**Hand-over after customer visit: blower-style AI accelerator card**

The customer builds desktop workstations for teams that run AI models on their own premises. They need a two-slot PCI Express 5.0 x16 card with one graphics processor and its own blower. Up to four will sit side by side. Volume is 30,000 a year.

**Already chosen by the customer**
- Processor: 45 x 45 mm ball-grid package, bare die 23 x 16 mm, 210 W. Its maker asks for 100 to 160 N on the die.
- 32 GB of GDDR6, in 2 GB chips of 2 W each.
- The whole card draws 290 W at 12 V.

**What it must do**
- Run day and night in 35 °C intake air, with a card in the next slot, and keep the die below 100 °C.
- Send its cooling air out of the computer through the slot bracket, no more than 35 K warmer than it came in.
- Weigh no more than 1.25 kg.
- Be no longer than 300 mm from the bracket's outer face.

**What it must fit**
- PCI Express CEM: height 111.15 mm, board 1.57 mm, slot pitch 20.32 mm, nothing more than 2.67 mm behind the board. Two-slot bracket 120.02 mm tall below its flange and 0.86 mm thick, its outer face 59.05 mm from the key's centre. The case has one opening of 89.9 x 12.06 mm per slot.
- Three DisplayPort sockets and one HDMI socket at the bracket.
- One 12V-2x6 cable, arriving at the far end.
- The customer's support rail: three M3 threads in the far end face, 21, 50 and 79 mm above the finger tips and 5.5 mm in front of the board's back.

**Our side**
We assemble boards and finished cards. Regular suppliers cover machining, press work, extrusion, casting, forging, plastic and rubber moulding, plating, painting, cable making, and the usual electronics, motor and fastener catalogues.

**Design reasoning**

## What 290 W in two slots means

Positions are in millimetres: x from the board's bracket edge, y from the finger tips, z from the board's back.

- **Air.** A 35 K rise needs 290 / (1.15 x 1005 x 0.035) = 7.2 l/s. I aim for 9 l/s, which gives 28 K.
- **Current.** 290 / 12 = 24 A. The 12V-2x6 cable is rated at 600 W, so it carries all the power.
- **Neighbour.** The next card's rear parts can reach z = 40.64 - 2.67 = 37.97. The blower must breathe through whatever gap is left.
- **Heat.** The die gives 210 W, sixteen memory chips 32 W and twelve power stages 26 W.

## One straight line from blower to bracket

The blower sits at the far end and blows through the fins to the bracket. From the bracket edge there are 30 mm over the display sockets, 106 mm of fins, 36 mm for the scroll's outlet, an 81 mm impeller and 14 mm to the end. That makes a 266.7 mm board.

Sixteen memory chips at 14 mm pitch would make a row 222 mm long. Eight therefore surround the processor on three sides, and eight more lie behind them on the board's back.

| Choice | Taken | Rejected | Why it loses |
|---|---|---|---|
| Roof over the blower | Stepped down to z = 32.9, leaving 5.1 mm | Flat at 36.2, leaving 1.8 mm | Round the 80 mm inlet edge, 9 l/s would run at 20 m/s, or 235 Pa; the step gives 7 m/s and 28 Pa |
| Heat spreader | 3 mm vapour chamber | 3 mm copper plate | 210 x (ln(55/17) - 0.5) / (2π x 390 x 0.003) = about 19 K from pedestal to rim |
| Fins | Aluminium, 39 cm³, 106 g | Copper, 350 g | The card would weigh 1.34 kg |
| Die clamp | Flat cross spring | Four coil springs on screws | Four turns of 0.6 mm wire are 2.4 mm solid; an 0.8 mm head then passes the 2.67 mm limit |
| Scroll wall | On the base plate | In the shroud | The tongue's gap to the impeller would depend on how the shroud is fitted |

## Moving the air

The impeller is 81.4 mm across its tie ring and has 53 forward-curved blades. It clears the roof by 1.1 mm and the shroud's side by 1.5 mm. At 5,500 rpm its rim runs at 23 m/s, so hoop stress is only 1550 x 23² = 0.8 MPa. The motor has two ball bearings because the card never rests.

There are 51 fins of 0.3 mm at 1.8 mm pitch. Fifty channels of 1.5 x 20.6 mm pass 9 l/s at 5.8 m/s. Friction is 12 x 1.9e-5 x 5.8 x 0.106 / 0.0015² = 62 Pa. Folded edges close the channels, and a 3 mm foam strip squeezed to 2 mm stops air slipping over them.

The bracket has 55 vents with 1,240 mm² in all. The case's bar between its two openings is 20.32 - 12.06 = 8.3 mm wide and hides about a third of that. The air leaves at about 11 m/s, or 65 Pa. Gap, fins and vents together need about 155 Pa, before the turns and the narrowing of the jets in the vents. With the bought motor, I estimate 550 Pa from the blower at no flow; its pressure at 9 l/s has still to be measured.

## Getting heat off both faces of the board

The die pad costs 210 x 0.00005 / (8.5 x 0.000368) = 3 K. The fins have 0.22 m² of side. At about 65 W/m²K and 80% fin efficiency they carry 11.4 W/K, so 252 W needs 22 K. At the hot end that adds up to 35 + 28 + 22 + 3 = 88 °C, which leaves 12 K for the chamber and its joints.

The base plate takes the front memory and power stages through 1 mm silicone putty squeezed to 0.8 mm. Two thicker pads join it to the chamber. Each row of six stages drops 13.2 x 0.0008 / (5 x 0.00018) = 12 K across its pad. The backplate takes the rear memory in the same way.

## Pressing on a bare die

The chamber's four posts pass freely through base plate and board, so only the die and two soft pads carry it. Screws pull the spring's arms onto the posts until they bottom, so travel sets the load and torque doesn't. The arms are pulled down 7.5° over 20.3 mm, or 2.6 mm. An error of 0.2 mm in post height then changes the load by about 8%.

I estimate 135 N, or 34 N an arm. Where the root fillets run out, stress is 34 x 21.9 x 6 / (7 x 1²) = 640 MPa. Full-hard 301 strip yields at about 965 MPa, so it can hold that.

## Pieces at 30,000 a year

| Piece | Material | Process | What it asks of the shape |
|---|---|---|---|
| Shroud | A380 aluminium | Die cast, drilled, tapped, painted | 2 mm walls, 1.5° draft, a slide for the bracket end |
| Base plate | A380 aluminium | Die cast, pad lands faced, drilled, tapped, painted | Draft; flat lands that a cutter can reach |
| Impeller | PBT-GF30 V0 | Injection moulded, balanced | Tie ring outside the disc, so no slides |
| Hub cap | 5052-H32 aluminium | Blanked, turned | Plain disc |
| Bracket | DC01 steel | Progressive die, nickel plated | Vent webs wider than the sheet, reliefs at bends |
| Backplate | 5052-H32 aluminium | Progressive die, anodised | Shallow dimples |
| Retention spring | 301 spring steel | Progressive die, tumbled | Filleted arm roots |
| Fin stack | 1050-H14 aluminium | Zipper fins, nickel plated | One outline for every fin |
| Board | FR4 | Laminated, drilled, plated, reflowed | No parts under screw heads |
| Pads, films, seal | Silicone, PET, foam | Die cut | Plain outlines |

Bought parts are the motor, vapour chamber, die pad, chips, sockets, fan header and plug, and 25 screws.

## Building it from the board outward

1. Reflow the board's back, then its front, and solder the pins of the sockets and fan header.
2. Bond the impeller to the motor and the cap to the impeller, then balance. Screw the motor to the base plate and thread its lead under the deck.
3. Stick on the front pads. Fix the base plate to the board with four M2 screws, whose heads later lie in holes in the backplate. Plug in the fan.
4. Solder the fins to the chamber, add seal and pads, and lower it onto the die.
5. Fit the spring and tighten its screws crosswise.
6. Lower the shroud. Fit the backplate with its pads and insulating films. Six M2 x 12 screws clamp the whole stack, and four M2 x 6 hold backplate and board to the base plate.
7. Fit the bracket with three screws into the shroud and one through its tab.

## Verdict on each target

| Target | Verdict |
|---|---|
| 300 mm from bracket face | Met: 268.6 mm |
| 1.25 kg | Met: 1.094 kg |
| Height 111.15 mm, board 1.57 mm | Met |
| PCI Express 5.0 x16, 32 GB | Card edge and sixteen 2 GB chips are in place; the lanes are still to be laid and tested |
| Two slots | Met: the outermost point, the bracket's lip at z = 37.5, stays 0.5 mm from the next card's limit |
| 2.67 mm behind the board | Not shown with tolerances: 2.6 mm at the backplate as drawn |
| Bracket 120.02 x 0.86 mm, key at 59.05 mm | Met |
| Four display sockets, 12V-2x6, three M3 threads | Met |
| 290 W at 12 V | Met at the socket, rated at 600 W; the board's copper is to be tested |
| Air out through the bracket, up to 35 K warmer | To be tested: 28 K if the blower gives 9 l/s |
| Die below 100 °C | To be tested: 12 K left for the chamber and joints |
| 100 to 160 N on the die | To be tested: estimate 135 N |
| Running day and night | To be tested: bearing life; the rear memory's heat is open |

**Weak spots still open**
- The backplate has only 0.07 mm in hand. Its flatness, dimple height and sheet tolerance must be added up before release; if they come to more, the dimples must be shallower and the pads thinner.
- Rear memory puts 16 W into 0.022 m² of backplate. In still air at 10 W/m²K that alone would mean a 73 K rise. That is 108 °C in 35 °C air. It relies on moving air and on heat passing through the board and screws, whose share must be worked out against the memory maker's limit. If that falls short, the board needs plated holes under the dimples to lead heat into the base plate's bosses. The outermost card must then be measured.
- The case's bar covers part of the vents, so the flow must be measured in a case.
- The high-speed lanes still have to be laid to the chip maker's rules.

design.py (build123d, millimetres) builds the pieces and their assembly, and ends with product, the parts list, where each made piece names the folder of its shop programs. Its other words: bodies: what moves as one, the first standing still; joins: how the copies of a body hold; joints: a tree, each at 0 in the pose drawn; cables: drawn only; order: each copy with the way it comes from, and how far; show: about six seconds of the product at work; stands: false if it is held, hung or bolted down; mounted: what a wall, door or bench holds; part_of: the larger machine; yearly: how many are made in a year; spec: the ratings, loads, sizes and flows of such a product; tools: tool points with their payload.

FILE: design.py
"""Two-slot PCIe accelerator card with a radial blower."""
from math import cos, radians, sin, sqrt

from build123d import *

# Card frame: x runs from the board's bracket edge to the far end, y from the finger tips up, z from the board's back.

# Board: height, thickness, card edge and hook to PCI Express CEM
LENGTH, HEIGHT, BOARD_T, EDGE_Y = 266.7, 111.15, 1.57, 12.75
KEY_X, KEY_W, KEY_DEPTH = 57.15, 1.9, 8.4
FINGERS_X = (KEY_X - 12.15, KEY_X + 72.15)
HOOK_X, HOOK_NECK, HOOK_Y = (KEY_X + 74.9, KEY_X + 87.6), KEY_X + 81.9, (2.95, 7.95)
BOARD_HOLE, BOARD_POST_HOLE = 2.2, 5

# Chips and their gap pads
GPU, GPU_SIDE, GPU_H, DIE = (88, 62), 45, 2.6, (23, 16)
MEMORY, MEMORY_PITCH, MEMORY_OUT, CHIP_H = (14, 12), 14, 33, 1
BANKS = [(0, 3), (180, 3), (90, 2)]  # way from the GPU, chips in the bank
STAGE, STAGE_PITCH, STAGE_OUT, STAGES = (6, 5), 10, 63.5, 6
CHAMBER_PAD, CHAMBER_PAD_GAP = (11, 38, 2), 1.6
PAD_T, PAD_GAP, DIE_PAD_T = 1, 0.8, 0.05  # the die pad melts in use and is drawn as the spring leaves it

# Sockets
POWER_Y, POWER_W, POWER_H, POWER_DEPTH = 101.3, 18.85, 10.6, 14.6  # 12V-2x6
POWER_PITCH, SENSE_PITCH = 3, 2
PORTS_Y, PORT_NOSE, PORT_DEPTH = (24, 44.5, 65, 85.5), -1.7, 14.5  # three DisplayPort, one HDMI
DP, HDMI = (17.3, 6), (15.2, 5.8)
HEADER, HEADER_SIZE, PLUG, PLUG_Z = (166, 100), (9.9, 4.5, 6), (8.7, 3.3, 6.5), 1.5  # the fan's header and plug

# Shroud
WALL, DRAFT, RIM_Z, TOP_Z, LOW_Z = 2, 1.5, BOARD_T + 0.3, 36.2, 32.9
STEP_X, STEP_ANGLE = 138, 15
FACETS = {15: [(268.8, 10), (266.7, 37), (266.7, 93.5), (269.3, 114)], 34: [(238, 10), (261.5, 49.5), (261.5, 84.5), (230.5, 114)]}  # z: outline of the nose
FAN, INLET_D, INLET_BEVEL = (212.3, 66.2), 75, (2.7, 0.9)
END_HOLES_Y, END_HOLE_Z, END_PAD = (21, 50, 79), 5.5, (5, 6)
LATCH_W, LATCH_Z = 6.4, 15.4
BOSS_D, CHEEK_T, TAP_DEPTH = 4.4, 4.5, 5.5

# Screws
NEAR, FAR = 19.5, 104.5
SHROUD_SCREWS = [(23, NEAR), (150, NEAR), (255, NEAR), (23, FAR), (150, FAR), (243, FAR)]
BACK_SCREWS = [(GPU[0] + x, y) for x in (-24, 24) for y in (NEAR, FAR)]
PLATE_SCREWS = [(x, y) for x in (38, 182) for y in (NEAR, FAR)]
TAB_SCREW = (7.5, 98.6)
FACE_Y, FACE_Z = (17.8, 91.5), (11.2, 30)  # the heads lie inside the case's two openings of 89.9 x 12.06, to PCI Express CEM
FACE_SCREWS = [(FACE_Y[0], FACE_Z[0]), (FACE_Y[0], FACE_Z[1]), (FACE_Y[1], FACE_Z[1])]
CHEEKS = [(FACE_Y[0] - 7, 20, FACE_Z[0] - 3), (FACE_Y[1], 6, FACE_Z[1] - 3)]  # y, width, lower end
M2_CLEAR, M25_CLEAR = 2.4, 2.9

# Base plate
DECK_Z, DECK_T, SKIRT_Z, SKIRT_T, PLATE_DRAFT, ROOT_R = 7.2, 2, 2.2, 1.8, 5, 0.6
PLATE_Y = (15.3, 108.6)
PLATE = [(17, PLATE_Y[0]), (260.3, PLATE_Y[0]), (260.3, 78.5), (247.5, 96), (247.5, PLATE_Y[1]), (3.5, PLATE_Y[1]), (3.5, 94.5), (17, 94.5)]
LAND_Z = BOARD_T + CHIP_H + PAD_GAP
LEAD_X, LEAD_Z, LEAD_SLOT = FAN[0] - 23.5, 4.3, (6, 11)  # the fan's plug goes through the slot, and its lead runs under the deck
SCROLL, SCROLL_R, TONGUE_R, SCROLL_T, SCROLL_Z = (211.5, 62.6), 46.7, 43.4, 2.6, 30.2

# Cooler
CHAMBER_X, CHAMBER_T, CHAMBER_Z, PEDESTAL = (30, 136), 3, DECK_Z + PAD_GAP, (32, 28)
FIN_T, FIN_PITCH, FINS, FIN_H = 0.3, 1.8, 51, 21.2
FIN_L, STACK_W, FIN_Z = CHAMBER_X[1] - CHAMBER_X[0], (FINS - 1) * FIN_PITCH + FIN_T, CHAMBER_Z + CHAMBER_T
SEAL_W, SEAL_T = 6, 3
POST_D, POST_OUT = 4.5, 32
POSTS = [(i * POST_OUT, j * POST_OUT) for i in (-1, 1) for j in (-1, 1)]
SPRING_T, SPRING_D, SPRING_BORE, ARM_W, ARM_ROOT, FILM_T = 1, 44, 28, 7, 25, 0.25
ARM_L, ARM_ANGLE, ARM_FREE = POST_OUT * sqrt(2) - ARM_ROOT, 0.5, 7.5  # screwed down by 7.5 degrees it pulls 135 N at 620 MPa; its ring then lifts 0.8 at the bore, and is drawn flat
POST_Z, FILM_D = -FILM_T - ARM_L * sin(radians(ARM_ANGLE)), (2 * ARM_ROOT, SPRING_BORE - 1)

# Backplate
BACK_T, BACK_GAP, BACK_R, DIMPLE_D = 0.8, CHIP_H + PAD_GAP, 2, 5.4
HEAD_HOLE, SPRING_WINDOW, PIN_SLOT = 7, SPRING_D + 2, (8, 5)
BACK_FILM = (8, STAGES * STAGE_PITCH, 0.1)  # insulates it from the 12 V capacitors behind each row of power stages
BACK = [(16, 13.3), (264, 13.3), (264, 90), (250, 90), (250, 110.6), (16, 110.6)]

# Blower; the impeller's heights count from its underside
IMPELLER_Z, IMPELLER_WALL, HUB_D, HUB_H = 9.8, 1.6, 44, 20.5
BLADES, BLADE_H, BLADE_ROOT, BLADE_INLET, BLADE_ARC = 53, 20, 1.6, (30.8, 34), [(30, 0), (35, 0.8), (41, -2.8)]
DISC_R, RING_R, RING_T, RING_Z = 38.3, 39.3, 1.4, 17.2  # the tie ring lies outside the disc
CAP_D, CAP_T, CAP_BEVEL = 40, 1.9, (1.3, 0.7)
GATE_WELL = (2.5, 4.5, 0.6)  # radius of floor and rim, depth: the sprue is cut off in it, clear of the cap
ROTOR_D, ROTOR_PLAY, MOTOR_BASE_H, MOTOR_PCD = 40, 0.1, 5.5, 28

# Bracket, two slots: face, tongues and flange to PCI Express CEM; its own x is the card's z, its own z points out of the computer
SHEET, BEND_R, BRACKET_X = 0.86, 0.5, KEY_X - 59.05 + 0.86
SLOT, SIDE_0 = 20.32, -1.27
SIDE_1, FLANGE_Y = SIDE_0 + 18.42 + SLOT, 104.86
TIP_Y, SHOULDER_Y, TONGUE_IN, TONGUE_W = FLANGE_Y - 120.02, FLANGE_Y - 112.75, 4.11, 10.19
FLANGE_X, FLANGE_L, CASE_SCREW_OUT, CASE_SLOT = (SIDE_0 - 3.17, SIDE_1 - 2.54), 11.43, 5.08, 4.42
LIP_Y, LIP_L, TAB_W, TAB_L = (4.8, 97.5), 3.3, 5, 11.8
VENT, VENT_WEB, VENT_FIRST, VENT_ROWS, VENT_COLUMNS = (7.6, 3), 0.9, (13.3, 22.75), 3, 19

ON_FACE = (Align.CENTER, Align.CENTER, Align.MIN)
UNDER_FACE = (Align.CENTER, Align.CENTER, Align.MAX)
BANK_PLACES = [(Pos(*GPU) * Rot(0, 0, way) * Pos(MEMORY_OUT, 0), chips) for way, chips in BANKS]
SIDE_BANKS = [bank for bank, _ in BANK_PLACES[:2]]
MEMORY_PLACES = [bank * Pos(0, (k - (chips - 1) / 2) * MEMORY_PITCH) for bank, chips in BANK_PLACES for k in range(chips)]
STAGE_ROWS = [Pos(*GPU) * Rot(0, 0, way) * Pos(-STAGE_OUT, 0) for way in (0, 180)]
STAGE_PLACES = [row * Pos(0, (k - (STAGES - 1) / 2) * STAGE_PITCH) for row in STAGE_ROWS for k in range(STAGES)]
LANDS = [(bank, MEMORY[0], chips * MEMORY_PITCH) for bank, chips in BANK_PLACES] + [(row, STAGE[0], STAGES * STAGE_PITCH - 3) for row in STAGE_ROWS]
POST_PLACES = [(GPU[0] + x, GPU[1] + y) for x, y in POSTS]
MOTOR_SCREWS = [(MOTOR_PCD / 2 * cos(radians(a)), MOTOR_PCD / 2 * sin(radians(a))) for a in (0, 120, 240)]
VENTS = [(VENT_FIRST[0] + row * (VENT[0] + VENT_WEB), VENT_FIRST[1] + k * (VENT[1] + VENT_WEB)) for row in range(VENT_ROWS) for k in range(VENT_COLUMNS)][:-2]  # a screw takes the place of the last two


def rounded(corners, radius=0):
    """A face through corners (x, y) or (x, y, their own radius)."""
    with BuildSketch(mode=Mode.PRIVATE) as shape:
        with BuildLine():
            FilletPolyline([c[:2] for c in corners], radius=[c[2] if len(c) > 2 else radius for c in corners], close=True)
        make_face()
    return shape.sketch


def lugs(screws, width):
    """Bosses round screws, each run out to the nearer long side of the card."""
    with BuildSketch(mode=Mode.PRIVATE) as shape:
        for x, y in screws:
            SlotCenterPoint((x, y + (6 if y > GPU[1] else -6)), (x, y), width)
    return shape.sketch


def shroud_form(inset):
    """The shroud's drafted block with its step and faceted nose, inset from the outside."""
    step = Plane((STEP_X - 0.4 * inset, EDGE_Y, -inset)).rotated((0, 0, -STEP_ANGLE)).location * Plane.XZ.location
    with BuildPart(mode=Mode.PRIVATE) as form:
        with BuildSketch(Plane.XY.offset(BOARD_T)):
            with Locations((-10, EDGE_Y + inset)):
                Rectangle(LENGTH + 10 - inset, HEIGHT - EDGE_Y - 2 * inset, align=Align.MIN)
        extrude(amount=TOP_Z - inset - BOARD_T, taper=DRAFT)
        split(bisect_by=Plane.XY.offset(RIM_Z))
        with BuildSketch(step):
            Polygon((-1, TOP_Z + 1), (TOP_Z - LOW_Z, LOW_Z), (LENGTH, LOW_Z), (LENGTH, TOP_Z + 1), align=None)
        extrude(amount=LENGTH, both=True, mode=Mode.SUBTRACT)
        for z, nose in FACETS.items():
            with BuildSketch(Plane((-inset, 0, z - inset / 2))):
                Polygon(*nose, (LENGTH + 10, nose[-1][1]), (LENGTH + 10, nose[0][1]), align=None)
        loft(ruled=True, mode=Mode.SUBTRACT)
    return form.part


def shroud_outside():
    r, (wide, deep) = INLET_D / 2, INLET_BEVEL
    with BuildPart(mode=Mode.PRIVATE) as outside:
        add(shroud_form(0))
        fillet([e for e in outside.edges() if e.center().Z > RIM_Z + 1], 0.6)
        split(bisect_by=Plane.YZ.offset(BRACKET_X))
        with BuildSketch(Plane.XZ.shift_origin((FAN[0], 0, LOW_Z)).offset(-FAN[1])):
            Polygon((0, 0), (0, -WALL), (r - 0.1, -WALL), (r, -deep), (r + wide, 0), align=None)
        revolve(axis=Axis((*FAN, 0), (0, 0, 1)), mode=Mode.SUBTRACT)
    return outside.part


def shroud_room():
    """The hollow of the shroud and its cut-out for the power socket."""
    with BuildPart(mode=Mode.PRIVATE) as room:
        add(shroud_form(WALL))
        fillet([e for e in room.edges() if e.center().Z > LOW_Z - WALL - 0.1 or e.center().Z > RIM_Z + 1 and abs(e.center().Y - GPU[1]) > 44], 1)
        split(bisect_by=Plane.YZ.offset(BRACKET_X))
        with BuildSketch(Plane.XY.offset(DECK_Z)):  # screw bosses
            add(lugs(SHROUD_SCREWS, BOSS_D))
        extrude(amount=TOP_Z, taper=-1, mode=Mode.SUBTRACT)
        for y, wide, z in CHEEKS:  # cheeks that take the bracket's screws
            with BuildSketch(Plane((BRACKET_X, y, z))):
                RectangleRounded(2 * CHEEK_T, wide, 1)
            extrude(amount=TOP_Z, taper=-DRAFT, mode=Mode.SUBTRACT)
        with BuildSketch(Plane.XY.offset(RIM_Z)):  # end wall above the bracket; pads behind the end holes
            with Locations((BRACKET_X, HEIGHT)):
                RectangleRounded(2 * WALL, 20, 1)
            with Locations([(LENGTH, y) for y in END_HOLES_Y]):
                RectangleRounded(2 * END_PAD[0], END_PAD[1], 1)
        extrude(amount=TOP_Z, taper=-DRAFT, mode=Mode.SUBTRACT)
        with BuildSketch(Plane.XY.offset(RIM_Z)):
            with Locations((LENGTH - POWER_DEPTH - 1, POWER_Y - POWER_W / 2 - 0.8)):
                Rectangle(POWER_DEPTH + 3, POWER_W + 3, align=Align.MIN)
        extrude(amount=POWER_H + 0.2, taper=2)
        with BuildSketch(Plane.XY.offset(BOARD_T + POWER_H)):  # room for the plug's latch
            with Locations((LENGTH - 2, POWER_Y)):
                Rectangle(6, LATCH_W)
        extrude(amount=LATCH_Z - BOARD_T - POWER_H, taper=5)
    return room.part


def make_shroud():
    with BuildPart() as shroud:
        add(shroud_outside())
        add(shroud_room(), mode=Mode.SUBTRACT)
        with Locations([(x, y, DECK_Z) for x, y in SHROUD_SCREWS]):  # M2
            Cylinder(1, TAP_DEPTH, align=ON_FACE, mode=Mode.SUBTRACT)
            Cylinder(0.8, TAP_DEPTH + 1.5, align=ON_FACE, mode=Mode.SUBTRACT)
        with BuildSketch(Plane.YZ.offset(BRACKET_X)):  # M2.5
            with Locations(FACE_SCREWS):
                Circle(1.25)
        extrude(amount=CHEEK_T + 2, mode=Mode.SUBTRACT)
        with BuildSketch(Plane.YZ.offset(LENGTH)):  # M3, for a chassis support
            with Locations([(y, END_HOLE_Z) for y in END_HOLES_Y]):
                Circle(1.5)
        extrude(amount=-END_PAD[0] - 1, mode=Mode.SUBTRACT)
    return shroud.part


def base_plate_casting(stock=0):
    """The base plate before drilling, with stock on its pad lands."""
    under = DECK_Z - DECK_T
    with BuildPart(mode=Mode.PRIVATE) as plate:
        with BuildSketch(Plane.XY.offset(DECK_Z)) as outline:
            add(rounded(PLATE, 3))
        extrude(amount=BOARD_T - DECK_Z, taper=2.5)
        with BuildSketch(Plane.XY.offset(BOARD_T)):  # only the bosses stand on the board
            Rectangle(LENGTH, HEIGHT, align=Align.MIN)
            add(lugs([*SHROUD_SCREWS, *BACK_SCREWS, *PLATE_SCREWS, TAB_SCREW], 5), mode=Mode.SUBTRACT)
        extrude(amount=SKIRT_Z - BOARD_T, taper=PLATE_DRAFT, mode=Mode.SUBTRACT)
        with BuildSketch(Plane.XY.offset(SKIRT_Z)):  # room for the board's parts, inside a skirt
            add(outline.sketch_local)
            offset(amount=-SKIRT_T)
            add(lugs([*SHROUD_SCREWS, *BACK_SCREWS, *PLATE_SCREWS, TAB_SCREW], 5.4), mode=Mode.SUBTRACT)
            offset(amount=-1.2)
            offset(amount=1.2)
        extrude(amount=under - SKIRT_Z, taper=PLATE_DRAFT, mode=Mode.SUBTRACT)
        with BuildSketch(Plane.XY.offset(LAND_Z - stock)):  # lands for the gap pads
            for place, w, h in LANDS:
                with Locations(place):
                    RectangleRounded(w, h, 1)
        extrude(amount=under - LAND_Z + stock, taper=-PLATE_DRAFT)
        fillet([e for e in plate.edges() if abs(e.center().Z - under) < 0.01], ROOT_R)
        with BuildSketch(Plane.XY.offset(DECK_Z)):  # scroll and its tongue; the shroud's sides complete it
            for centre, r, start, sweep in ((SCROLL, SCROLL_R, -74, 143), (FAN, TONGUE_R, 113, 47)):
                with BuildLine(mode=Mode.PRIVATE):
                    arc = CenterArc(centre, r, start, sweep)
                SlotArc(arc, SCROLL_T)
        extrude(amount=SCROLL_Z - DECK_Z, taper=DRAFT)
        deck = plate.faces().filter_by_position(Axis.Z, DECK_Z - 0.01, DECK_Z + 0.01).sort_by(SortBy.AREA)[-1]
        fillet([e for foot in deck.inner_wires() for e in foot.edges()], ROOT_R)
        with BuildSketch(Plane.XY.offset(under)):  # windows for the GPU, the chamber's posts, the fan header and the fan's lead
            with Locations(GPU):
                RectangleRounded(GPU_SIDE + 2, GPU_SIDE + 2, 3)
            with Locations(POST_PLACES):
                Circle(POST_D / 2 + 1)
            with Locations(HEADER):
                RectangleRounded(HEADER_SIZE[0] + 3, HEADER_SIZE[1] + 5, 1.5)
            with Locations((LEAD_X, FAN[1])):
                RectangleRounded(*LEAD_SLOT, 2)
        extrude(amount=DECK_T, taper=PLATE_DRAFT, mode=Mode.SUBTRACT)
        with BuildSketch(Plane.XY.offset(CHAMBER_Z - CHAMBER_PAD_GAP)):  # seats for the chamber's gap pads
            with Locations(*SIDE_BANKS):
                RectangleRounded(CHAMBER_PAD[0] + 2, CHAMBER_PAD[1] + 2, 2)
        extrude(amount=CHAMBER_PAD_GAP, taper=-PLATE_DRAFT, mode=Mode.SUBTRACT)
    return plate.part


def make_base_plate():
    with BuildPart() as plate:
        add(base_plate_casting())
        with BuildSketch():
            with Locations(SHROUD_SCREWS):
                Circle(M2_CLEAR / 2)
            with Locations(*BACK_SCREWS, *PLATE_SCREWS, TAB_SCREW):  # M2
                Circle(1)
            with Locations(FAN), Locations(MOTOR_SCREWS):
                Circle(M25_CLEAR / 2)
        extrude(amount=DECK_Z, mode=Mode.SUBTRACT)
    return plate.part


def make_impeller():
    """Forward-curved blades for clockwise running; the hub's short straight seat centres it on the motor's rotor, and seat and roof are bonded."""
    hub, bore, w, rim = HUB_D / 2, (ROTOR_D + ROTOR_PLAY) / 2, IMPELLER_WALL, RING_R + RING_T
    well_floor, well_rim, well_z = *GATE_WELL[:2], HUB_H - GATE_WELL[2]
    with BuildPart() as blade:
        with BuildSketch(Plane.XY.offset(w / 2)):
            with BuildLine(mode=Mode.PRIVATE):
                arc = ThreePointArc(*BLADE_ARC)
            SlotArc(arc, BLADE_ROOT)
        extrude(amount=BLADE_H, taper=0.8)
        with BuildSketch(Plane.XZ):  # the leading edge leans outward
            Polygon((BLADE_INLET[0], 0), (rim - 0.5, 0), (rim - 0.5, BLADE_H), (BLADE_INLET[1] + 1, BLADE_H), (BLADE_INLET[1], BLADE_H - 1.5), align=None)
        extrude(amount=5, both=True, mode=Mode.INTERSECT)
    with BuildPart() as impeller:
        with BuildSketch(Plane.XZ):
            add(rounded([(0, well_z), (0, HUB_H - w), (bore - 1, HUB_H - w), (bore, HUB_H - w - 1), (bore, HUB_H - w - 4), (bore + 0.3, HUB_H - w - 4.3), (bore + 0.5, 5.2, 2), (28.5, 0, 3), (rim + 1, 0),
                         (rim + 1, w), (29, w, 2), (hub + 0.2, 6, 1), (hub, HUB_H - 1.8), (CAP_D / 2 + 0.2, HUB_H), (well_rim, HUB_H), (well_floor, well_z)]))
            Polygon((RING_R, RING_Z), (rim, RING_Z), (rim - 0.1, BLADE_H), (RING_R + 0.1, BLADE_H), align=None)
        revolve(axis=Axis.Z)
        with PolarLocations(0, BLADES):
            add(blade.part)
        with BuildSketch(Plane.XZ):  # disc and blades end on one cone under the tie ring
            Polygon((DISC_R, 0), (rim + 2, 0), (rim + 2, RING_Z), (RING_R, RING_Z), align=None)
        revolve(axis=Axis.Z, mode=Mode.SUBTRACT)
    return impeller.part


def make_hub_cap():
    r, (wide, deep) = CAP_D / 2, CAP_BEVEL
    with BuildPart() as cap:
        with BuildSketch(Plane.XZ):
            Polygon((0, 0), (r, 0), (r, CAP_T - deep), (r - wide, CAP_T), (0, CAP_T), align=None)
        revolve(axis=Axis.Z)
    return cap.part


def port_outline(size, keyed):
    """A display socket's shell about its middle, wide along y: DisplayPort has one corner cut, HDMI two."""
    y, x = size[0] / 2, size[1] / 2
    corner = [(-x + 1.4, y), (-x, y - 1.8)] if keyed == 2 else [(-x, y)]
    return rounded([(x, -y), (x, y), *corner, (-x, -y + 1.8), (-x + 1.4, -y)], 0.5)


def bracket_face():
    """The bracket's flat face, up to where its three bends begin, with the sockets' windows and the screw holes."""
    lip, top, tab = SIDE_1 - SHEET - BEND_R, FLANGE_Y - BEND_R, (TAB_SCREW[1] - TAB_W / 2, TAB_SCREW[1] + TAB_W / 2)
    a, b, notch = SIDE_0 + TONGUE_IN, SIDE_0 + TONGUE_IN + SLOT, 3.2
    tongue = lambda x: [(x, SHOULDER_Y), (x, TIP_Y, 1.9), (x + TONGUE_W, TIP_Y, 1.9), (x + TONGUE_W, SHOULDER_Y)]
    with BuildSketch(mode=Mode.PRIVATE) as face:
        add(rounded([(SIDE_0, SHOULDER_Y + TONGUE_IN), *tongue(a), (a + TONGUE_W + notch, SHOULDER_Y + notch), (b - notch, SHOULDER_Y + notch), *tongue(b), (SIDE_1, SHOULDER_Y + TONGUE_IN),
                     (SIDE_1, LIP_Y[0] - 2.4), (lip - 1.5, LIP_Y[0] - 1.4), (lip - 1.5, LIP_Y[0]), (lip, LIP_Y[0], 0), (lip, LIP_Y[1], 0), (lip - 1.5, LIP_Y[1]), (lip - 1.5, LIP_Y[1] + 1.4), (SIDE_1, LIP_Y[1] + 1.4),
                     (SIDE_1, FLANGE_Y - 3.94), (FLANGE_X[1], FLANGE_Y - 1.4), (FLANGE_X[1], top, 0), (FLANGE_X[0], top, 0), (FLANGE_X[0], tab[1] + 1.1),
                     (BEND_R + 1, tab[1] + 1.1), (BEND_R + 1, tab[1]), (BEND_R, tab[1], 0), (BEND_R, tab[0], 0), (BEND_R + 1, tab[0]), (BEND_R + 1, tab[0] - 1.1), (SIDE_0, tab[0] - 1.1)], 0.45))
        for y, size in zip(PORTS_Y, (DP, DP, DP, HDMI)):
            with Locations((BOARD_T + size[1] / 2, y)):
                RectangleRounded(size[1] + 0.5, size[0] + 0.5, 0.6, mode=Mode.SUBTRACT)
        with Locations([(z, y) for y, z in FACE_SCREWS]):
            Circle(M25_CLEAR / 2, mode=Mode.SUBTRACT)
    return face.sketch

def bracket_legs():
    """Flange, lip and board tab: where each bend begins (y outward, z toward the fold), and the leg's outline from the bend's end."""
    width, out = FLANGE_X[1] - FLANGE_X[0], CASE_SCREW_OUT - BEND_R
    leg = lambda w, long, r: rounded([(0, 0), (w, 0), (w, long - BEND_R, r), (0, long - BEND_R, r)])
    with BuildSketch(mode=Mode.PRIVATE) as flange:
        add(leg(width, FLANGE_L, 1))
        with Locations((SIDE_0 - FLANGE_X[0] - 3, out)):  # seats for the case's two 6-32 screws
            SlotCenterToCenter(6, CASE_SLOT, mode=Mode.SUBTRACT)
        with Locations((SIDE_0 - FLANGE_X[0] + SLOT, out)):
            SlotCenterToCenter(1.5, CASE_SLOT, mode=Mode.SUBTRACT)
    with BuildSketch(mode=Mode.PRIVATE) as tab:
        add(leg(TAB_W, TAB_L, 1.3))
        with Locations((TAB_W / 2, TAB_SCREW[0] - BRACKET_X - BEND_R)):
            Circle(M2_CLEAR / 2, mode=Mode.SUBTRACT)
    return [(Plane((FLANGE_X[0], FLANGE_Y - BEND_R, SHEET)), width, flange.sketch),
            (Plane((SIDE_1 - SHEET - BEND_R, LIP_Y[0], 0), (0, 1, 0), (0, 0, -1)), LIP_Y[1] - LIP_Y[0], leg(LIP_Y[1] - LIP_Y[0], LIP_L, 0.5)),
            (Plane((BEND_R, TAB_SCREW[1] + TAB_W / 2, 0), (0, -1, 0), (0, 0, -1)), TAB_W, tab.sketch)]


def make_bracket():
    with BuildPart() as bracket:
        with BuildSketch():
            add(bracket_face())
            with Locations(VENTS):
                RectangleRounded(*VENT, 0.5, mode=Mode.SUBTRACT)
        extrude(amount=SHEET)
        for root, width, outline in bracket_legs():
            with BuildSketch(root.location * Plane.XZ.location):
                Rectangle(width, SHEET, align=(Align.MIN, Align.MAX))
            revolve(axis=Axis(root.from_local_coords((0, 0, BEND_R)), root.x_dir), revolution_arc=90)
            with BuildSketch(root.location * Pos(0, BEND_R, BEND_R) * Plane.XZ.location):
                add(outline)
            extrude(amount=SHEET, dir=root.y_dir)
    return bracket.part


def board_outline():
    (x0, x1), (h0, h1), key = FINGERS_X, HOOK_X, KEY_W / 2
    with BuildSketch(mode=Mode.PRIVATE) as outline:
        add(rounded([(0, EDGE_Y, 0.5), (x0, EDGE_Y, 0.5), (x0, 0.5), (x0 + 0.5, 0), (KEY_X - key - 0.5, 0), (KEY_X - key, 0.5), (KEY_X + key, 0.5), (KEY_X + key + 0.5, 0), (x1 - 0.5, 0), (x1, 0.5),
                     (x1, HOOK_Y[0] + 0.5), (h0, HOOK_Y[0] + 0.5), (h0 + 0.5, HOOK_Y[0]), (h1 - 1.4, HOOK_Y[0]), (h1, HOOK_Y[0] + 2.4), (h1, HOOK_Y[1]), (HOOK_NECK, HOOK_Y[1], 1.75), (HOOK_NECK, EDGE_Y, 1.75),
                     (LENGTH, EDGE_Y, 0.5), (LENGTH, HEIGHT, 0.5), (0, HEIGHT, 0.5)]))
        with Locations((KEY_X, 0)):
            SlotOverall(2 * KEY_DEPTH, KEY_W, rotation=90, mode=Mode.SUBTRACT)
        with Locations(((x1 + h0) / 2, 0)):
            SlotOverall(2 * 8.98, h0 - x1, rotation=90, mode=Mode.SUBTRACT)
    return outline.sketch


def make_board():
    with BuildPart() as board:
        with BuildSketch():
            add(board_outline())
            with Locations(*SHROUD_SCREWS, *BACK_SCREWS, *PLATE_SCREWS, TAB_SCREW):
                Circle(BOARD_HOLE / 2, mode=Mode.SUBTRACT)
            with Locations(POST_PLACES):
                Circle(BOARD_POST_HOLE / 2, mode=Mode.SUBTRACT)
        extrude(amount=BOARD_T)
    return board.part


def make_backplate():
    """Its dimples stand on the board and sink the screws' heads."""
    with BuildPart() as plate:
        with BuildSketch():
            add(rounded(BACK, BACK_R))
            with Locations(*POST_PLACES, *PLATE_SCREWS):
                Circle(HEAD_HOLE / 2, mode=Mode.SUBTRACT)
            with Locations(GPU):
                Circle(SPRING_WINDOW / 2, mode=Mode.SUBTRACT)
            with Locations(HEADER):  # room for the fan header's pins
                SlotCenterToCenter(*PIN_SLOT, mode=Mode.SUBTRACT)
        extrude(amount=BACK_T)
        with Locations(*SHROUD_SCREWS, *BACK_SCREWS):
            with Locations((0, 0, BACK_T)):
                Cone(DIMPLE_D / 2 + BACK_GAP, DIMPLE_D / 2, BACK_GAP, align=ON_FACE)
            Cone(DIMPLE_D / 2 + BACK_GAP, DIMPLE_D / 2, BACK_GAP, align=ON_FACE, mode=Mode.SUBTRACT)
            Cylinder(M2_CLEAR / 2, BACK_T + BACK_GAP, align=ON_FACE, mode=Mode.SUBTRACT)
    return plate.part


def make_fin_stack():
    """Zipper fins, stacked along z; their folded edges close the channels on both long sides."""
    with BuildPart() as stack:
        with BuildSketch(Plane.YZ):
            Rectangle(FIN_H, STACK_W, align=Align.MIN)
            with Locations((FIN_T, FIN_T)), GridLocations(0, FIN_PITCH, 1, FINS - 1, align=Align.MIN):
                Rectangle(FIN_H - 2 * FIN_T, FIN_PITCH - FIN_T, align=Align.MIN, mode=Mode.SUBTRACT)
        extrude(amount=FIN_L)
    return stack.part


def make_retention_spring(angle=ARM_ANGLE):
    with BuildPart() as arm:
        with BuildSketch(Plane((ARM_ROOT, 0, 0)).rotated((0, -angle, 0))):
            SlotCenterToCenter(2 * ARM_L, ARM_W)
            split(bisect_by=Plane.YZ.offset(-0.02))
            with Locations((ARM_L, 0)):
                Circle(M25_CLEAR / 2, mode=Mode.SUBTRACT)
        extrude(amount=SPRING_T)
    with BuildPart() as spring:
        with BuildSketch() as ring:
            Circle(SPRING_D / 2)
            for way in (45, -45):
                Rectangle(2 * ARM_ROOT, ARM_W, rotation=way)
            fillet([v for v in ring.vertices() if abs(Vector(v).length - SPRING_D / 2) < 0.01 and abs(v.Y) > 1], 2)
            Circle(SPRING_BORE / 2, mode=Mode.SUBTRACT)
        extrude(amount=SPRING_T)
        with PolarLocations(0, 4, start_angle=45):
            add(arm.part)
    return spring.part


def make_spring_film():
    with BuildPart() as film:
        with BuildSketch():
            Circle(FILM_D[0] / 2)
            Circle(FILM_D[1] / 2, mode=Mode.SUBTRACT)
        extrude(amount=FILM_T)
    return film.part


def strip(width, length, thickness):
    with BuildPart() as pad:
        with BuildSketch():
            RectangleRounded(width, length, 1)
        extrude(amount=thickness)
    return pad.part


def make_long_gap_pad():
    return strip(*LANDS[0][1:], PAD_T)


def make_short_gap_pad():
    return strip(*LANDS[2][1:], PAD_T)


def make_stage_gap_pad():
    return strip(*LANDS[3][1:], PAD_T)


def make_chamber_gap_pad():
    return strip(*CHAMBER_PAD)


def make_backplate_film():
    return strip(*BACK_FILM)


def make_air_seal():
    return strip(SEAL_W, STACK_W, SEAL_T)


def make_die_pad():
    return strip(DIE[0] + 1, DIE[1] + 1, DIE_PAD_T)


def make_vapour_chamber():
    with BuildPart() as chamber:
        with BuildSketch():
            with Locations((sum(CHAMBER_X) / 2 - GPU[0], 0)):
                RectangleRounded(FIN_L, STACK_W, 2)
        extrude(amount=CHAMBER_T)
        with BuildSketch():
            RectangleRounded(*PEDESTAL, 5)
        extrude(amount=BOARD_T + GPU_H + DIE_PAD_T - CHAMBER_Z, taper=25)
        with Locations([(x, y, POST_Z - CHAMBER_Z) for x, y in POSTS]):
            Cylinder(POST_D / 2, CHAMBER_Z - POST_Z, align=ON_FACE)
            Cylinder(1.25, 7, align=ON_FACE, mode=Mode.SUBTRACT)
    return chamber.part


def make_gpu():
    with BuildPart() as gpu:
        Box(GPU_SIDE, GPU_SIDE, GPU_H - 0.2, align=ON_FACE)
        with Locations((0, 0, GPU_H - 0.8)):  # bare die inside a stiffener ring
            Box(GPU_SIDE - 8, GPU_SIDE - 8, 0.8, align=ON_FACE, mode=Mode.SUBTRACT)
            Box(*DIE, 0.8, align=ON_FACE)
    return gpu.part


def make_chip(size):
    with BuildPart() as chip:
        Box(*size, CHIP_H, align=ON_FACE)
    return chip.part


def make_power_socket():
    """12V-2x6, its mouth toward +x: twelve power pins over four sense pins, and a ramp for the plug's latch."""
    with BuildPart() as socket:
        Box(POWER_DEPTH, POWER_W, POWER_H, align=(Align.MAX, Align.CENTER, Align.MIN))
        with BuildSketch(Plane.YZ):
            with Locations((0, POWER_H - POWER_PITCH + 0.1)), GridLocations(POWER_PITCH, POWER_PITCH, 6, 2):
                RectangleRounded(2.5, 2.5, 0.3)
            with Locations((0, 3.3)):
                Rectangle(9.5, 1.7)
        extrude(amount=-8, mode=Mode.SUBTRACT)
        with BuildSketch(Plane.YZ.offset(-8)):
            with Locations((0, POWER_H - POWER_PITCH + 0.1)), GridLocations(POWER_PITCH, POWER_PITCH, 6, 2):
                Rectangle(0.64, 0.64)
        extrude(amount=6)
        with BuildSketch(Plane.YZ.offset(-8)):
            with Locations((0, 3.3)), GridLocations(SENSE_PITCH, 0, 4, 1):
                Rectangle(0.5, 0.5)
        extrude(amount=4)
        with BuildSketch(Plane.XZ):
            Polygon((-3.5, POWER_H), (-0.5, POWER_H), (-2.8, POWER_H + 1.3), (-3.5, POWER_H + 1.3), align=None)
        extrude(amount=1, both=True)
    return socket.part


def make_port(size, keyed):
    mouth = Plane((0, 0, size[1] / 2), (0, 0, 1), (-1, 0, 0))
    with BuildPart() as port:
        with BuildSketch(mouth):
            add(port_outline(size, keyed))
        extrude(amount=-PORT_DEPTH)
        with BuildSketch(mouth):
            add(port_outline((size[0] - 1.2, size[1] - 1.2), keyed))
            Rectangle(1.4, size[0] - 4.5, mode=Mode.SUBTRACT)
        extrude(amount=-9, mode=Mode.SUBTRACT)
    return port.part


def make_fan_header():
    with BuildPart() as header:
        Box(*HEADER_SIZE, align=ON_FACE)
        with Locations((0, 0, PLUG_Z)):
            Box(PLUG[0], PLUG[1] - 0.06, PLUG[2], align=ON_FACE, mode=Mode.SUBTRACT)  # a friction lock
    return header.part


def make_fan_plug():
    with BuildPart() as plug:
        Box(*PLUG, align=ON_FACE)
    return plug.part


def make_fan_stator():
    with BuildPart() as stator:
        Cylinder(ROTOR_D / 2 - 1, MOTOR_BASE_H, align=ON_FACE)
        Cylinder(4, 18, align=ON_FACE)  # bearing tube
        with Locations(MOTOR_SCREWS):
            Cylinder(1.25, 5, align=ON_FACE, mode=Mode.SUBTRACT)
    return stator.part


def make_fan_rotor():
    top = IMPELLER_Z + HUB_H - IMPELLER_WALL - DECK_Z
    with BuildPart() as rotor:
        with Locations((0, 0, MOTOR_BASE_H + 1)):
            Cylinder(ROTOR_D / 2, top - MOTOR_BASE_H - 1, align=ON_FACE)
        chamfer(rotor.edges().sort_by(Axis.Z)[-1], 1.5)
        Cylinder(4.05, 18.05, align=ON_FACE, mode=Mode.SUBTRACT)
    return rotor.part


def make_screw(d, length, head_d, head_h):
    with BuildPart() as screw:
        Cylinder(head_d / 2, head_h, align=ON_FACE)
        fillet(screw.edges().sort_by(Axis.Z)[-1], 0.7 * head_h)
        Cylinder(d / 2, length, align=UNDER_FACE)
        with Locations((0, 0, head_h)):
            Cylinder(0.38 * d, 0.6 * head_h, align=UNDER_FACE, mode=Mode.SUBTRACT)
    return screw.part


CARD = Pos(0, 0, -FLANGE_X[0]) * Rot(0, 0, -90)
OVER = Rot(180, 0, 0)

if __name__ == "__main__":
    front, long_pad, short_pad, stage_pad = CARD * Pos(0, 0, BOARD_T), make_long_gap_pad(), make_short_gap_pad(), make_stage_gap_pad()
    memory, stage, display_port = make_chip(MEMORY), make_chip(STAGE), make_port(DP, 1)
    long_screw, short_screw, button_screw, wafer_screw = make_screw(2, 12, 4, 1.6), make_screw(2, 6, 4, 1.6), make_screw(2.5, 5, 4.7, 1.4), make_screw(2.5, 6, 4.5, 0.8)
    chamber_pad, pad_levels = make_chamber_gap_pad(), (LAND_Z - PAD_T, -BACK_GAP)  # under the base plate, on the backplate
    assembly = Compound(children=[
        CARD * make_board(),  # Board-1
        CARD * make_shroud(),  # Shroud-1
        CARD * make_base_plate(),  # Base plate-1
        CARD * Pos(0, 0, -BACK_GAP - BACK_T) * make_backplate(),  # Backplate-1
        CARD * Pos(BRACKET_X, 0, 0) * Rot(0, -90, 0) * make_bracket(),  # Bracket-1
        CARD * Pos(*FAN, IMPELLER_Z) * make_impeller(),  # Impeller-1
        CARD * Pos(*FAN, IMPELLER_Z + HUB_H) * make_hub_cap(),  # Hub cap-1
        CARD * Pos(*FAN, DECK_Z) * make_fan_stator(),  # Fan stator-1
        CARD * Pos(*FAN, DECK_Z) * make_fan_rotor(),  # Fan rotor-1
        CARD * Pos(*GPU, CHAMBER_Z) * make_vapour_chamber(),  # Vapour chamber-1
        CARD * Pos(CHAMBER_X[0], GPU[1] + STACK_W / 2, FIN_Z) * Rot(90, 0, 0) * make_fin_stack(),  # Fin stack-1
        CARD * Pos(CHAMBER_X[1] - SEAL_W, GPU[1], FIN_Z + FIN_H) * make_air_seal(),  # Air seal-1
        CARD * Pos(*GPU, -FILM_T) * make_spring_film(),  # Spring film-1
        CARD * Pos(*GPU, -FILM_T) * OVER * make_retention_spring(),  # Retention spring-1
        front * Pos(*GPU) * make_gpu(),  # GPU-1
        front * Pos(*GPU, GPU_H) * make_die_pad(),  # Die pad-1
        *[side * place * memory for side in (front, CARD * Pos(0, 0, -CHIP_H)) for place in MEMORY_PLACES],  # Memory chip
        *[front * place * stage for place in STAGE_PLACES],  # Power stage
        *[CARD * Pos(0, 0, z) * bank * long_pad for z in pad_levels for bank in SIDE_BANKS],  # Long gap pad
        *[CARD * Pos(0, 0, z) * BANK_PLACES[2][0] * short_pad for z in pad_levels],  # Short gap pad
        *[CARD * Pos(0, 0, pad_levels[0]) * row * stage_pad for row in STAGE_ROWS],  # Stage gap pad
        *[CARD * Pos(0, 0, CHAMBER_Z - CHAMBER_PAD[2]) * bank * chamber_pad for bank in SIDE_BANKS],  # Chamber gap pad
        *[CARD * Pos(0, 0, -BACK_GAP) * row * make_backplate_film() for row in STAGE_ROWS],  # Backplate film
        front * Pos(LENGTH - 0.1, POWER_Y) * make_power_socket(),  # Power socket-1
        *[front * Pos(PORT_NOSE, y) * display_port for y in PORTS_Y[:3]],  # DisplayPort socket
        front * Pos(PORT_NOSE, PORTS_Y[3]) * make_port(HDMI, 2),  # HDMI socket-1
        front * Pos(*HEADER) * make_fan_header(),  # Fan header-1
        front * Pos(*HEADER, PLUG_Z) * make_fan_plug(),  # Fan plug-1
        *[CARD * Pos(*p, -BACK_T) * OVER * long_screw for p in SHROUD_SCREWS],  # Shroud screw
        *[CARD * Pos(*p, z) * OVER * short_screw for places, z in ((PLATE_SCREWS, 0), (BACK_SCREWS, -BACK_T), ([TAB_SCREW], -SHEET)) for p in places],  # Board screw
        *[CARD * Pos(*p, POST_Z - SPRING_T) * OVER * wafer_screw for p in POST_PLACES],  # Cooler screw
        *[CARD * Pos(*FAN, DECK_Z - DECK_T) * Pos(*p) * OVER * wafer_screw for p in MOTOR_SCREWS],  # Fan screw
        *[CARD * Pos(BRACKET_X - SHEET, *p) * Rot(0, -90, 0) * button_screw for p in FACE_SCREWS],  # Bracket screw
    ])


def at(*point):
    """A point of the card frame in the product's frame."""
    return list((CARD * Pos(*point)).position)


def copies(name, *numbers):
    return [f"{name}-{n}" for n in numbers]


def tapped(d, pitch, places, z0, z1):
    return [{"male": False, "d": d, "pitch": pitch, "from": [*p, z0], "to": [*p, z1]} for p in places]


def put(names, way, travel=45):
    return {"put": names, "from": way, "travel": travel}


ABOVE, BELOW, OUTSIDE = [0, 0, 1], [0, 0, -1], [0, 1, 0]
MOTOR = "blower fan motor 12 V 18 W 40 CFM 550 Pa, 5500 rpm, brushless outer rotor 40 x 21.5, two ball bearings, PWM"  # flow and pressure are estimates for the whole blower
WAFER_SCREW = {"bought": "wafer-head screw M2.5 x 6, head 4.5 x 0.8, with locking patch", "material": "steel", "finish": "blackened steel", "grams": 0.3,
               "threads": [{"male": True, "d": 2.5, "pitch": 0.45, "from": [0, 0, 0], "to": [0, 0, -6]}]}
FRONT_PARTS = ["GPU-1", *copies("Memory chip", *range(1, 9)), *copies("Power stage", *range(1, 13)), "Power socket-1", *copies("DisplayPort socket", 1, 2, 3), "HDMI socket-1", "Fan header-1"]
BACK_PARTS = copies("Memory chip", *range(9, 17))
PLATE_PADS = [*copies("Long gap pad", 1, 2), "Short gap pad-1", *copies("Stage gap pad", 1, 2)]
BACK_PADS = [*copies("Long gap pad", 3, 4), "Short gap pad-2"]
BACK_FILMS = copies("Backplate film", 1, 2)
CHAMBER_PADS = [*copies("Chamber gap pad", 1, 2), "Die pad-1"]

product = {
    "name": "Two-slot blower AI accelerator card",
    "yearly": 30000,
    "pieces": {
        "Board": {"folder": "board", "material": "FR4", "finish": "#26282b plastic"},  # low-loss laminate, drawn without finger bevel and pin holes; the PCIe, memory and display lanes and the large chips' minor rails are not laid
        "Shroud": {"folder": "shroud", "material": "aluminium A380", "finish": "#8a8a8d paint"},
        "Base plate": {"folder": "base_plate", "material": "aluminium A380", "finish": "black paint"},
        "Backplate": {"folder": "backplate", "material": "aluminium 5052-H32", "finish": "black anodised aluminium"},
        "Bracket": {"folder": "bracket", "material": "steel DC01", "finish": "nickel"},
        "Impeller": {"folder": "impeller", "material": "PBT-GF30 V0", "finish": "black plastic"},
        "Hub cap": {"folder": "hub_cap", "material": "aluminium 5052-H32", "finish": "aluminium"},
        "Fin stack": {"folder": "fin_stack", "material": "aluminium 1050-H14", "finish": "nickel"},
        "Retention spring": {"folder": "retention_spring", "material": "stainless spring steel 301", "finish": "stainless steel"},
        "Spring film": {"folder": "spring_film", "material": "PET", "finish": "black plastic"},
        "Backplate film": {"folder": "backplate_film", "material": "PET", "finish": "black plastic"},
        "Long gap pad": {"folder": "long_gap_pad", "material": "silicone", "finish": "#7fa8c0 rubber"},  # all gap pads are filled silicone putty, 5 W/mK, that relaxes to 7 kPa
        "Short gap pad": {"folder": "short_gap_pad", "material": "silicone", "finish": "#7fa8c0 rubber"},
        "Stage gap pad": {"folder": "stage_gap_pad", "material": "silicone", "finish": "#7fa8c0 rubber"},
        "Chamber gap pad": {"folder": "chamber_gap_pad", "material": "silicone", "finish": "#7fa8c0 rubber"},
        "Air seal": {"folder": "air_seal", "material": "foam", "finish": "black foam"},
        "Fan stator": {"bought": MOTOR, "material": "steel and copper", "finish": "black plastic", "grams": 45, "threads": tapped(2.5, 0.45, MOTOR_SCREWS, 0, 5)},
        "Fan rotor": {"bought": MOTOR, "material": "steel", "finish": "zinc steel", "grams": 35},
        "Vapour chamber": {"bought": "vapour chamber 106 x 90 x 3 with pedestal and four M2.5 posts", "material": "copper", "finish": "copper", "grams": 200,
                           "threads": tapped(2.5, 0.45, POSTS, POST_Z - CHAMBER_Z, POST_Z - CHAMBER_Z + 7)},
        "GPU": {"bought": "GPU chip 210 W, bare die on BGA 45 x 45", "material": "silicon on laminate", "finish": "#3c5a48 plastic", "grams": 16},
        "Die pad": {"bought": "phase-change thermal pad 24 x 17, 8.5 W/mK", "material": "filled polymer", "finish": "grey plastic", "grams": 0.2},
        "Memory chip": {"bought": "GDDR6 memory chip 2 GB, 2 W, BGA 14 x 12", "material": "silicon in epoxy", "finish": "black plastic", "grams": 0.4},
        "Power stage": {"bought": "power stage chip 50 A, 2.2 W loss, QFN 6 x 5", "material": "silicon in epoxy", "finish": "black plastic", "grams": 0.1},
        "Power socket": {"bought": "12V-2x6 power socket, right angle, 12 + 4 pins, 600 W", "material": "PA6-GF30 V0", "finish": "#39393b plastic", "grams": 5},
        "DisplayPort socket": {"bought": "DisplayPort 2.1 socket, right angle", "material": "nickel-plated steel", "finish": "nickel", "grams": 3},
        "HDMI socket": {"bought": "HDMI type A socket, right angle", "material": "nickel-plated steel", "finish": "nickel", "grams": 2.5},
        "Fan header": {"bought": "PH header, 4 pins at 2.0, upright", "material": "PA6 V0", "finish": "white plastic", "grams": 0.3},
        "Fan plug": {"bought": "PH plug, 4 crimp contacts at 2.0", "material": "PA6 V0", "finish": "white plastic", "grams": 0.2},
        "Shroud screw": {"bought": "ISO7045 M2x12"},
        "Board screw": {"bought": "ISO7045 M2x6"},
        "Cooler screw": WAFER_SCREW,
        "Fan screw": WAFER_SCREW,
        "Bracket screw": {"bought": "ISO7380 M2.5x5"},
    },
    "bodies": {"card": ["Board-1"], "fan": ["Fan rotor-1", "Impeller-1", "Hub cap-1"]},

    "joins": [*[[part, "Board-1", "solder"] for part in FRONT_PARTS + BACK_PARTS],
              *[[pad, sink, "glue"] for pads, sink in ((PLATE_PADS, "Base plate-1"), (BACK_PADS, "Backplate-1"), (CHAMBER_PADS, "Vapour chamber-1")) for pad in pads],  # they cling by their own tack
              *[[film, "Backplate-1", "glue"] for film in BACK_FILMS],  # acrylic adhesive backing
              ["Fin stack-1", "Vapour chamber-1", "solder"], ["Air seal-1", "Fin stack-1", "glue"], ["Spring film-1", "Retention spring-1", "glue"],
              ["Impeller-1", "Fan rotor-1", "glue"], ["Hub cap-1", "Impeller-1", "glue"],
              ["Fan plug-1", "Fan header-1", "press"]],  # the plug's friction lock, which a hand undoes
    "joints": [{"name": "fan", "type": "hinge", "on": "card", "moves": "fan", "at": at(*FAN, DECK_Z), "axis": BELOW}],
    "cables": [{"d": 1, "finish": f"{colour} plastic", "through": [["card", at(FAN[0] - ROTOR_D / 2 + 1, FAN[1] + 0.6 * k, DECK_Z + 1.5), [0, 1, 0]],
                                                                   ["card", at(LEAD_X + 1, FAN[1] + 0.6 * k, DECK_Z - 0.5), BELOW],
                                                                   ["card", at(LEAD_X - 3, FAN[1] + 0.6 * k, LEAD_Z), [0, 1, 0]],
                                                                   ["card", at(HEADER[0] + k, HEADER[1] - 6, LEAD_Z), [1, 0, 0]],
                                                                   ["card", at(HEADER[0] + k, HEADER[1] - 3.5, DECK_Z), ABOVE],
                                                                   ["card", at(HEADER[0] + k, HEADER[1] - 2, DECK_Z + 6), [1, 0, 0]],
                                                                   ["card", at(HEADER[0] + k, HEADER[1], BOARD_T + PLUG_Z + PLUG[2]), BELOW]]}
               for k, colour in ((-3, "black"), (-1, "red"), (1, "yellow"), (3, "blue"))],  # ground, 12 V, speed signal, PWM
    "order": [
        {"put": ["Board-1"]}, put(BACK_PARTS, BELOW), put(FRONT_PARTS, ABOVE),
        {"group": "blower", "steps": [{"put": ["Fan stator-1", "Fan rotor-1"]}, put(["Impeller-1"], ABOVE), put(["Hub cap-1"], ABOVE)]},
        {"group": "plate", "steps": [{"put": ["Base plate-1"]}, put(["@blower"], ABOVE), put(copies("Fan screw", 1, 2, 3), BELOW), put(PLATE_PADS, BELOW)]},
        put(["@plate"], ABOVE), put(copies("Board screw", 1, 2, 3, 4), BELOW), put(["Fan plug-1"], ABOVE),  # the plug is threaded through the plate beforehand
        {"group": "cooler", "steps": [{"put": ["Vapour chamber-1"]}, put(["Fin stack-1"], ABOVE), put(["Air seal-1"], ABOVE), put(CHAMBER_PADS, BELOW)]},
        put(["@cooler"], ABOVE),
        {"group": "spring", "steps": [{"put": ["Retention spring-1"]}, put(["Spring film-1"], ABOVE)]},
        put(["@spring"], BELOW), put(copies("Cooler screw", 1, 2, 3, 4), BELOW), put(["Shroud-1"], ABOVE),
        {"group": "back", "steps": [{"put": ["Backplate-1"]}, put(BACK_FILMS + BACK_PADS, ABOVE)]},
        put(["@back"], BELOW), put([*copies("Shroud screw", *range(1, 7)), *copies("Board screw", 5, 6, 7, 8)], BELOW),
        put(["Bracket-1"], OUTSIDE), put(copies("Bracket screw", 1, 2, 3), OUTSIDE), put(["Board screw-9"], BELOW),
    ],
    "show": [{"move": {"fan": 180}, "seconds": 1.5}, {"move": {"fan": 1440}, "seconds": 4.5, "steady": True}],
    "stands": False, "mounted": ["Bracket-1"], "part_of": "workstation",
    "spec": {"mates": [["Board-1", "PCIe card"], ["Bracket-1", "PCIe bracket"], ["Shroud-1", "M3"]],
             "swap": {"pull": [1, 0, 0], "grip": "Shroud-1", "tools": True},
             "air": {"in": ABOVE, "watts": 290, "rise": 30}, "volts": 12, "watts": 290, "grams": 1094},  # the air turns in the scroll and leaves toward +y, through the bracket
}
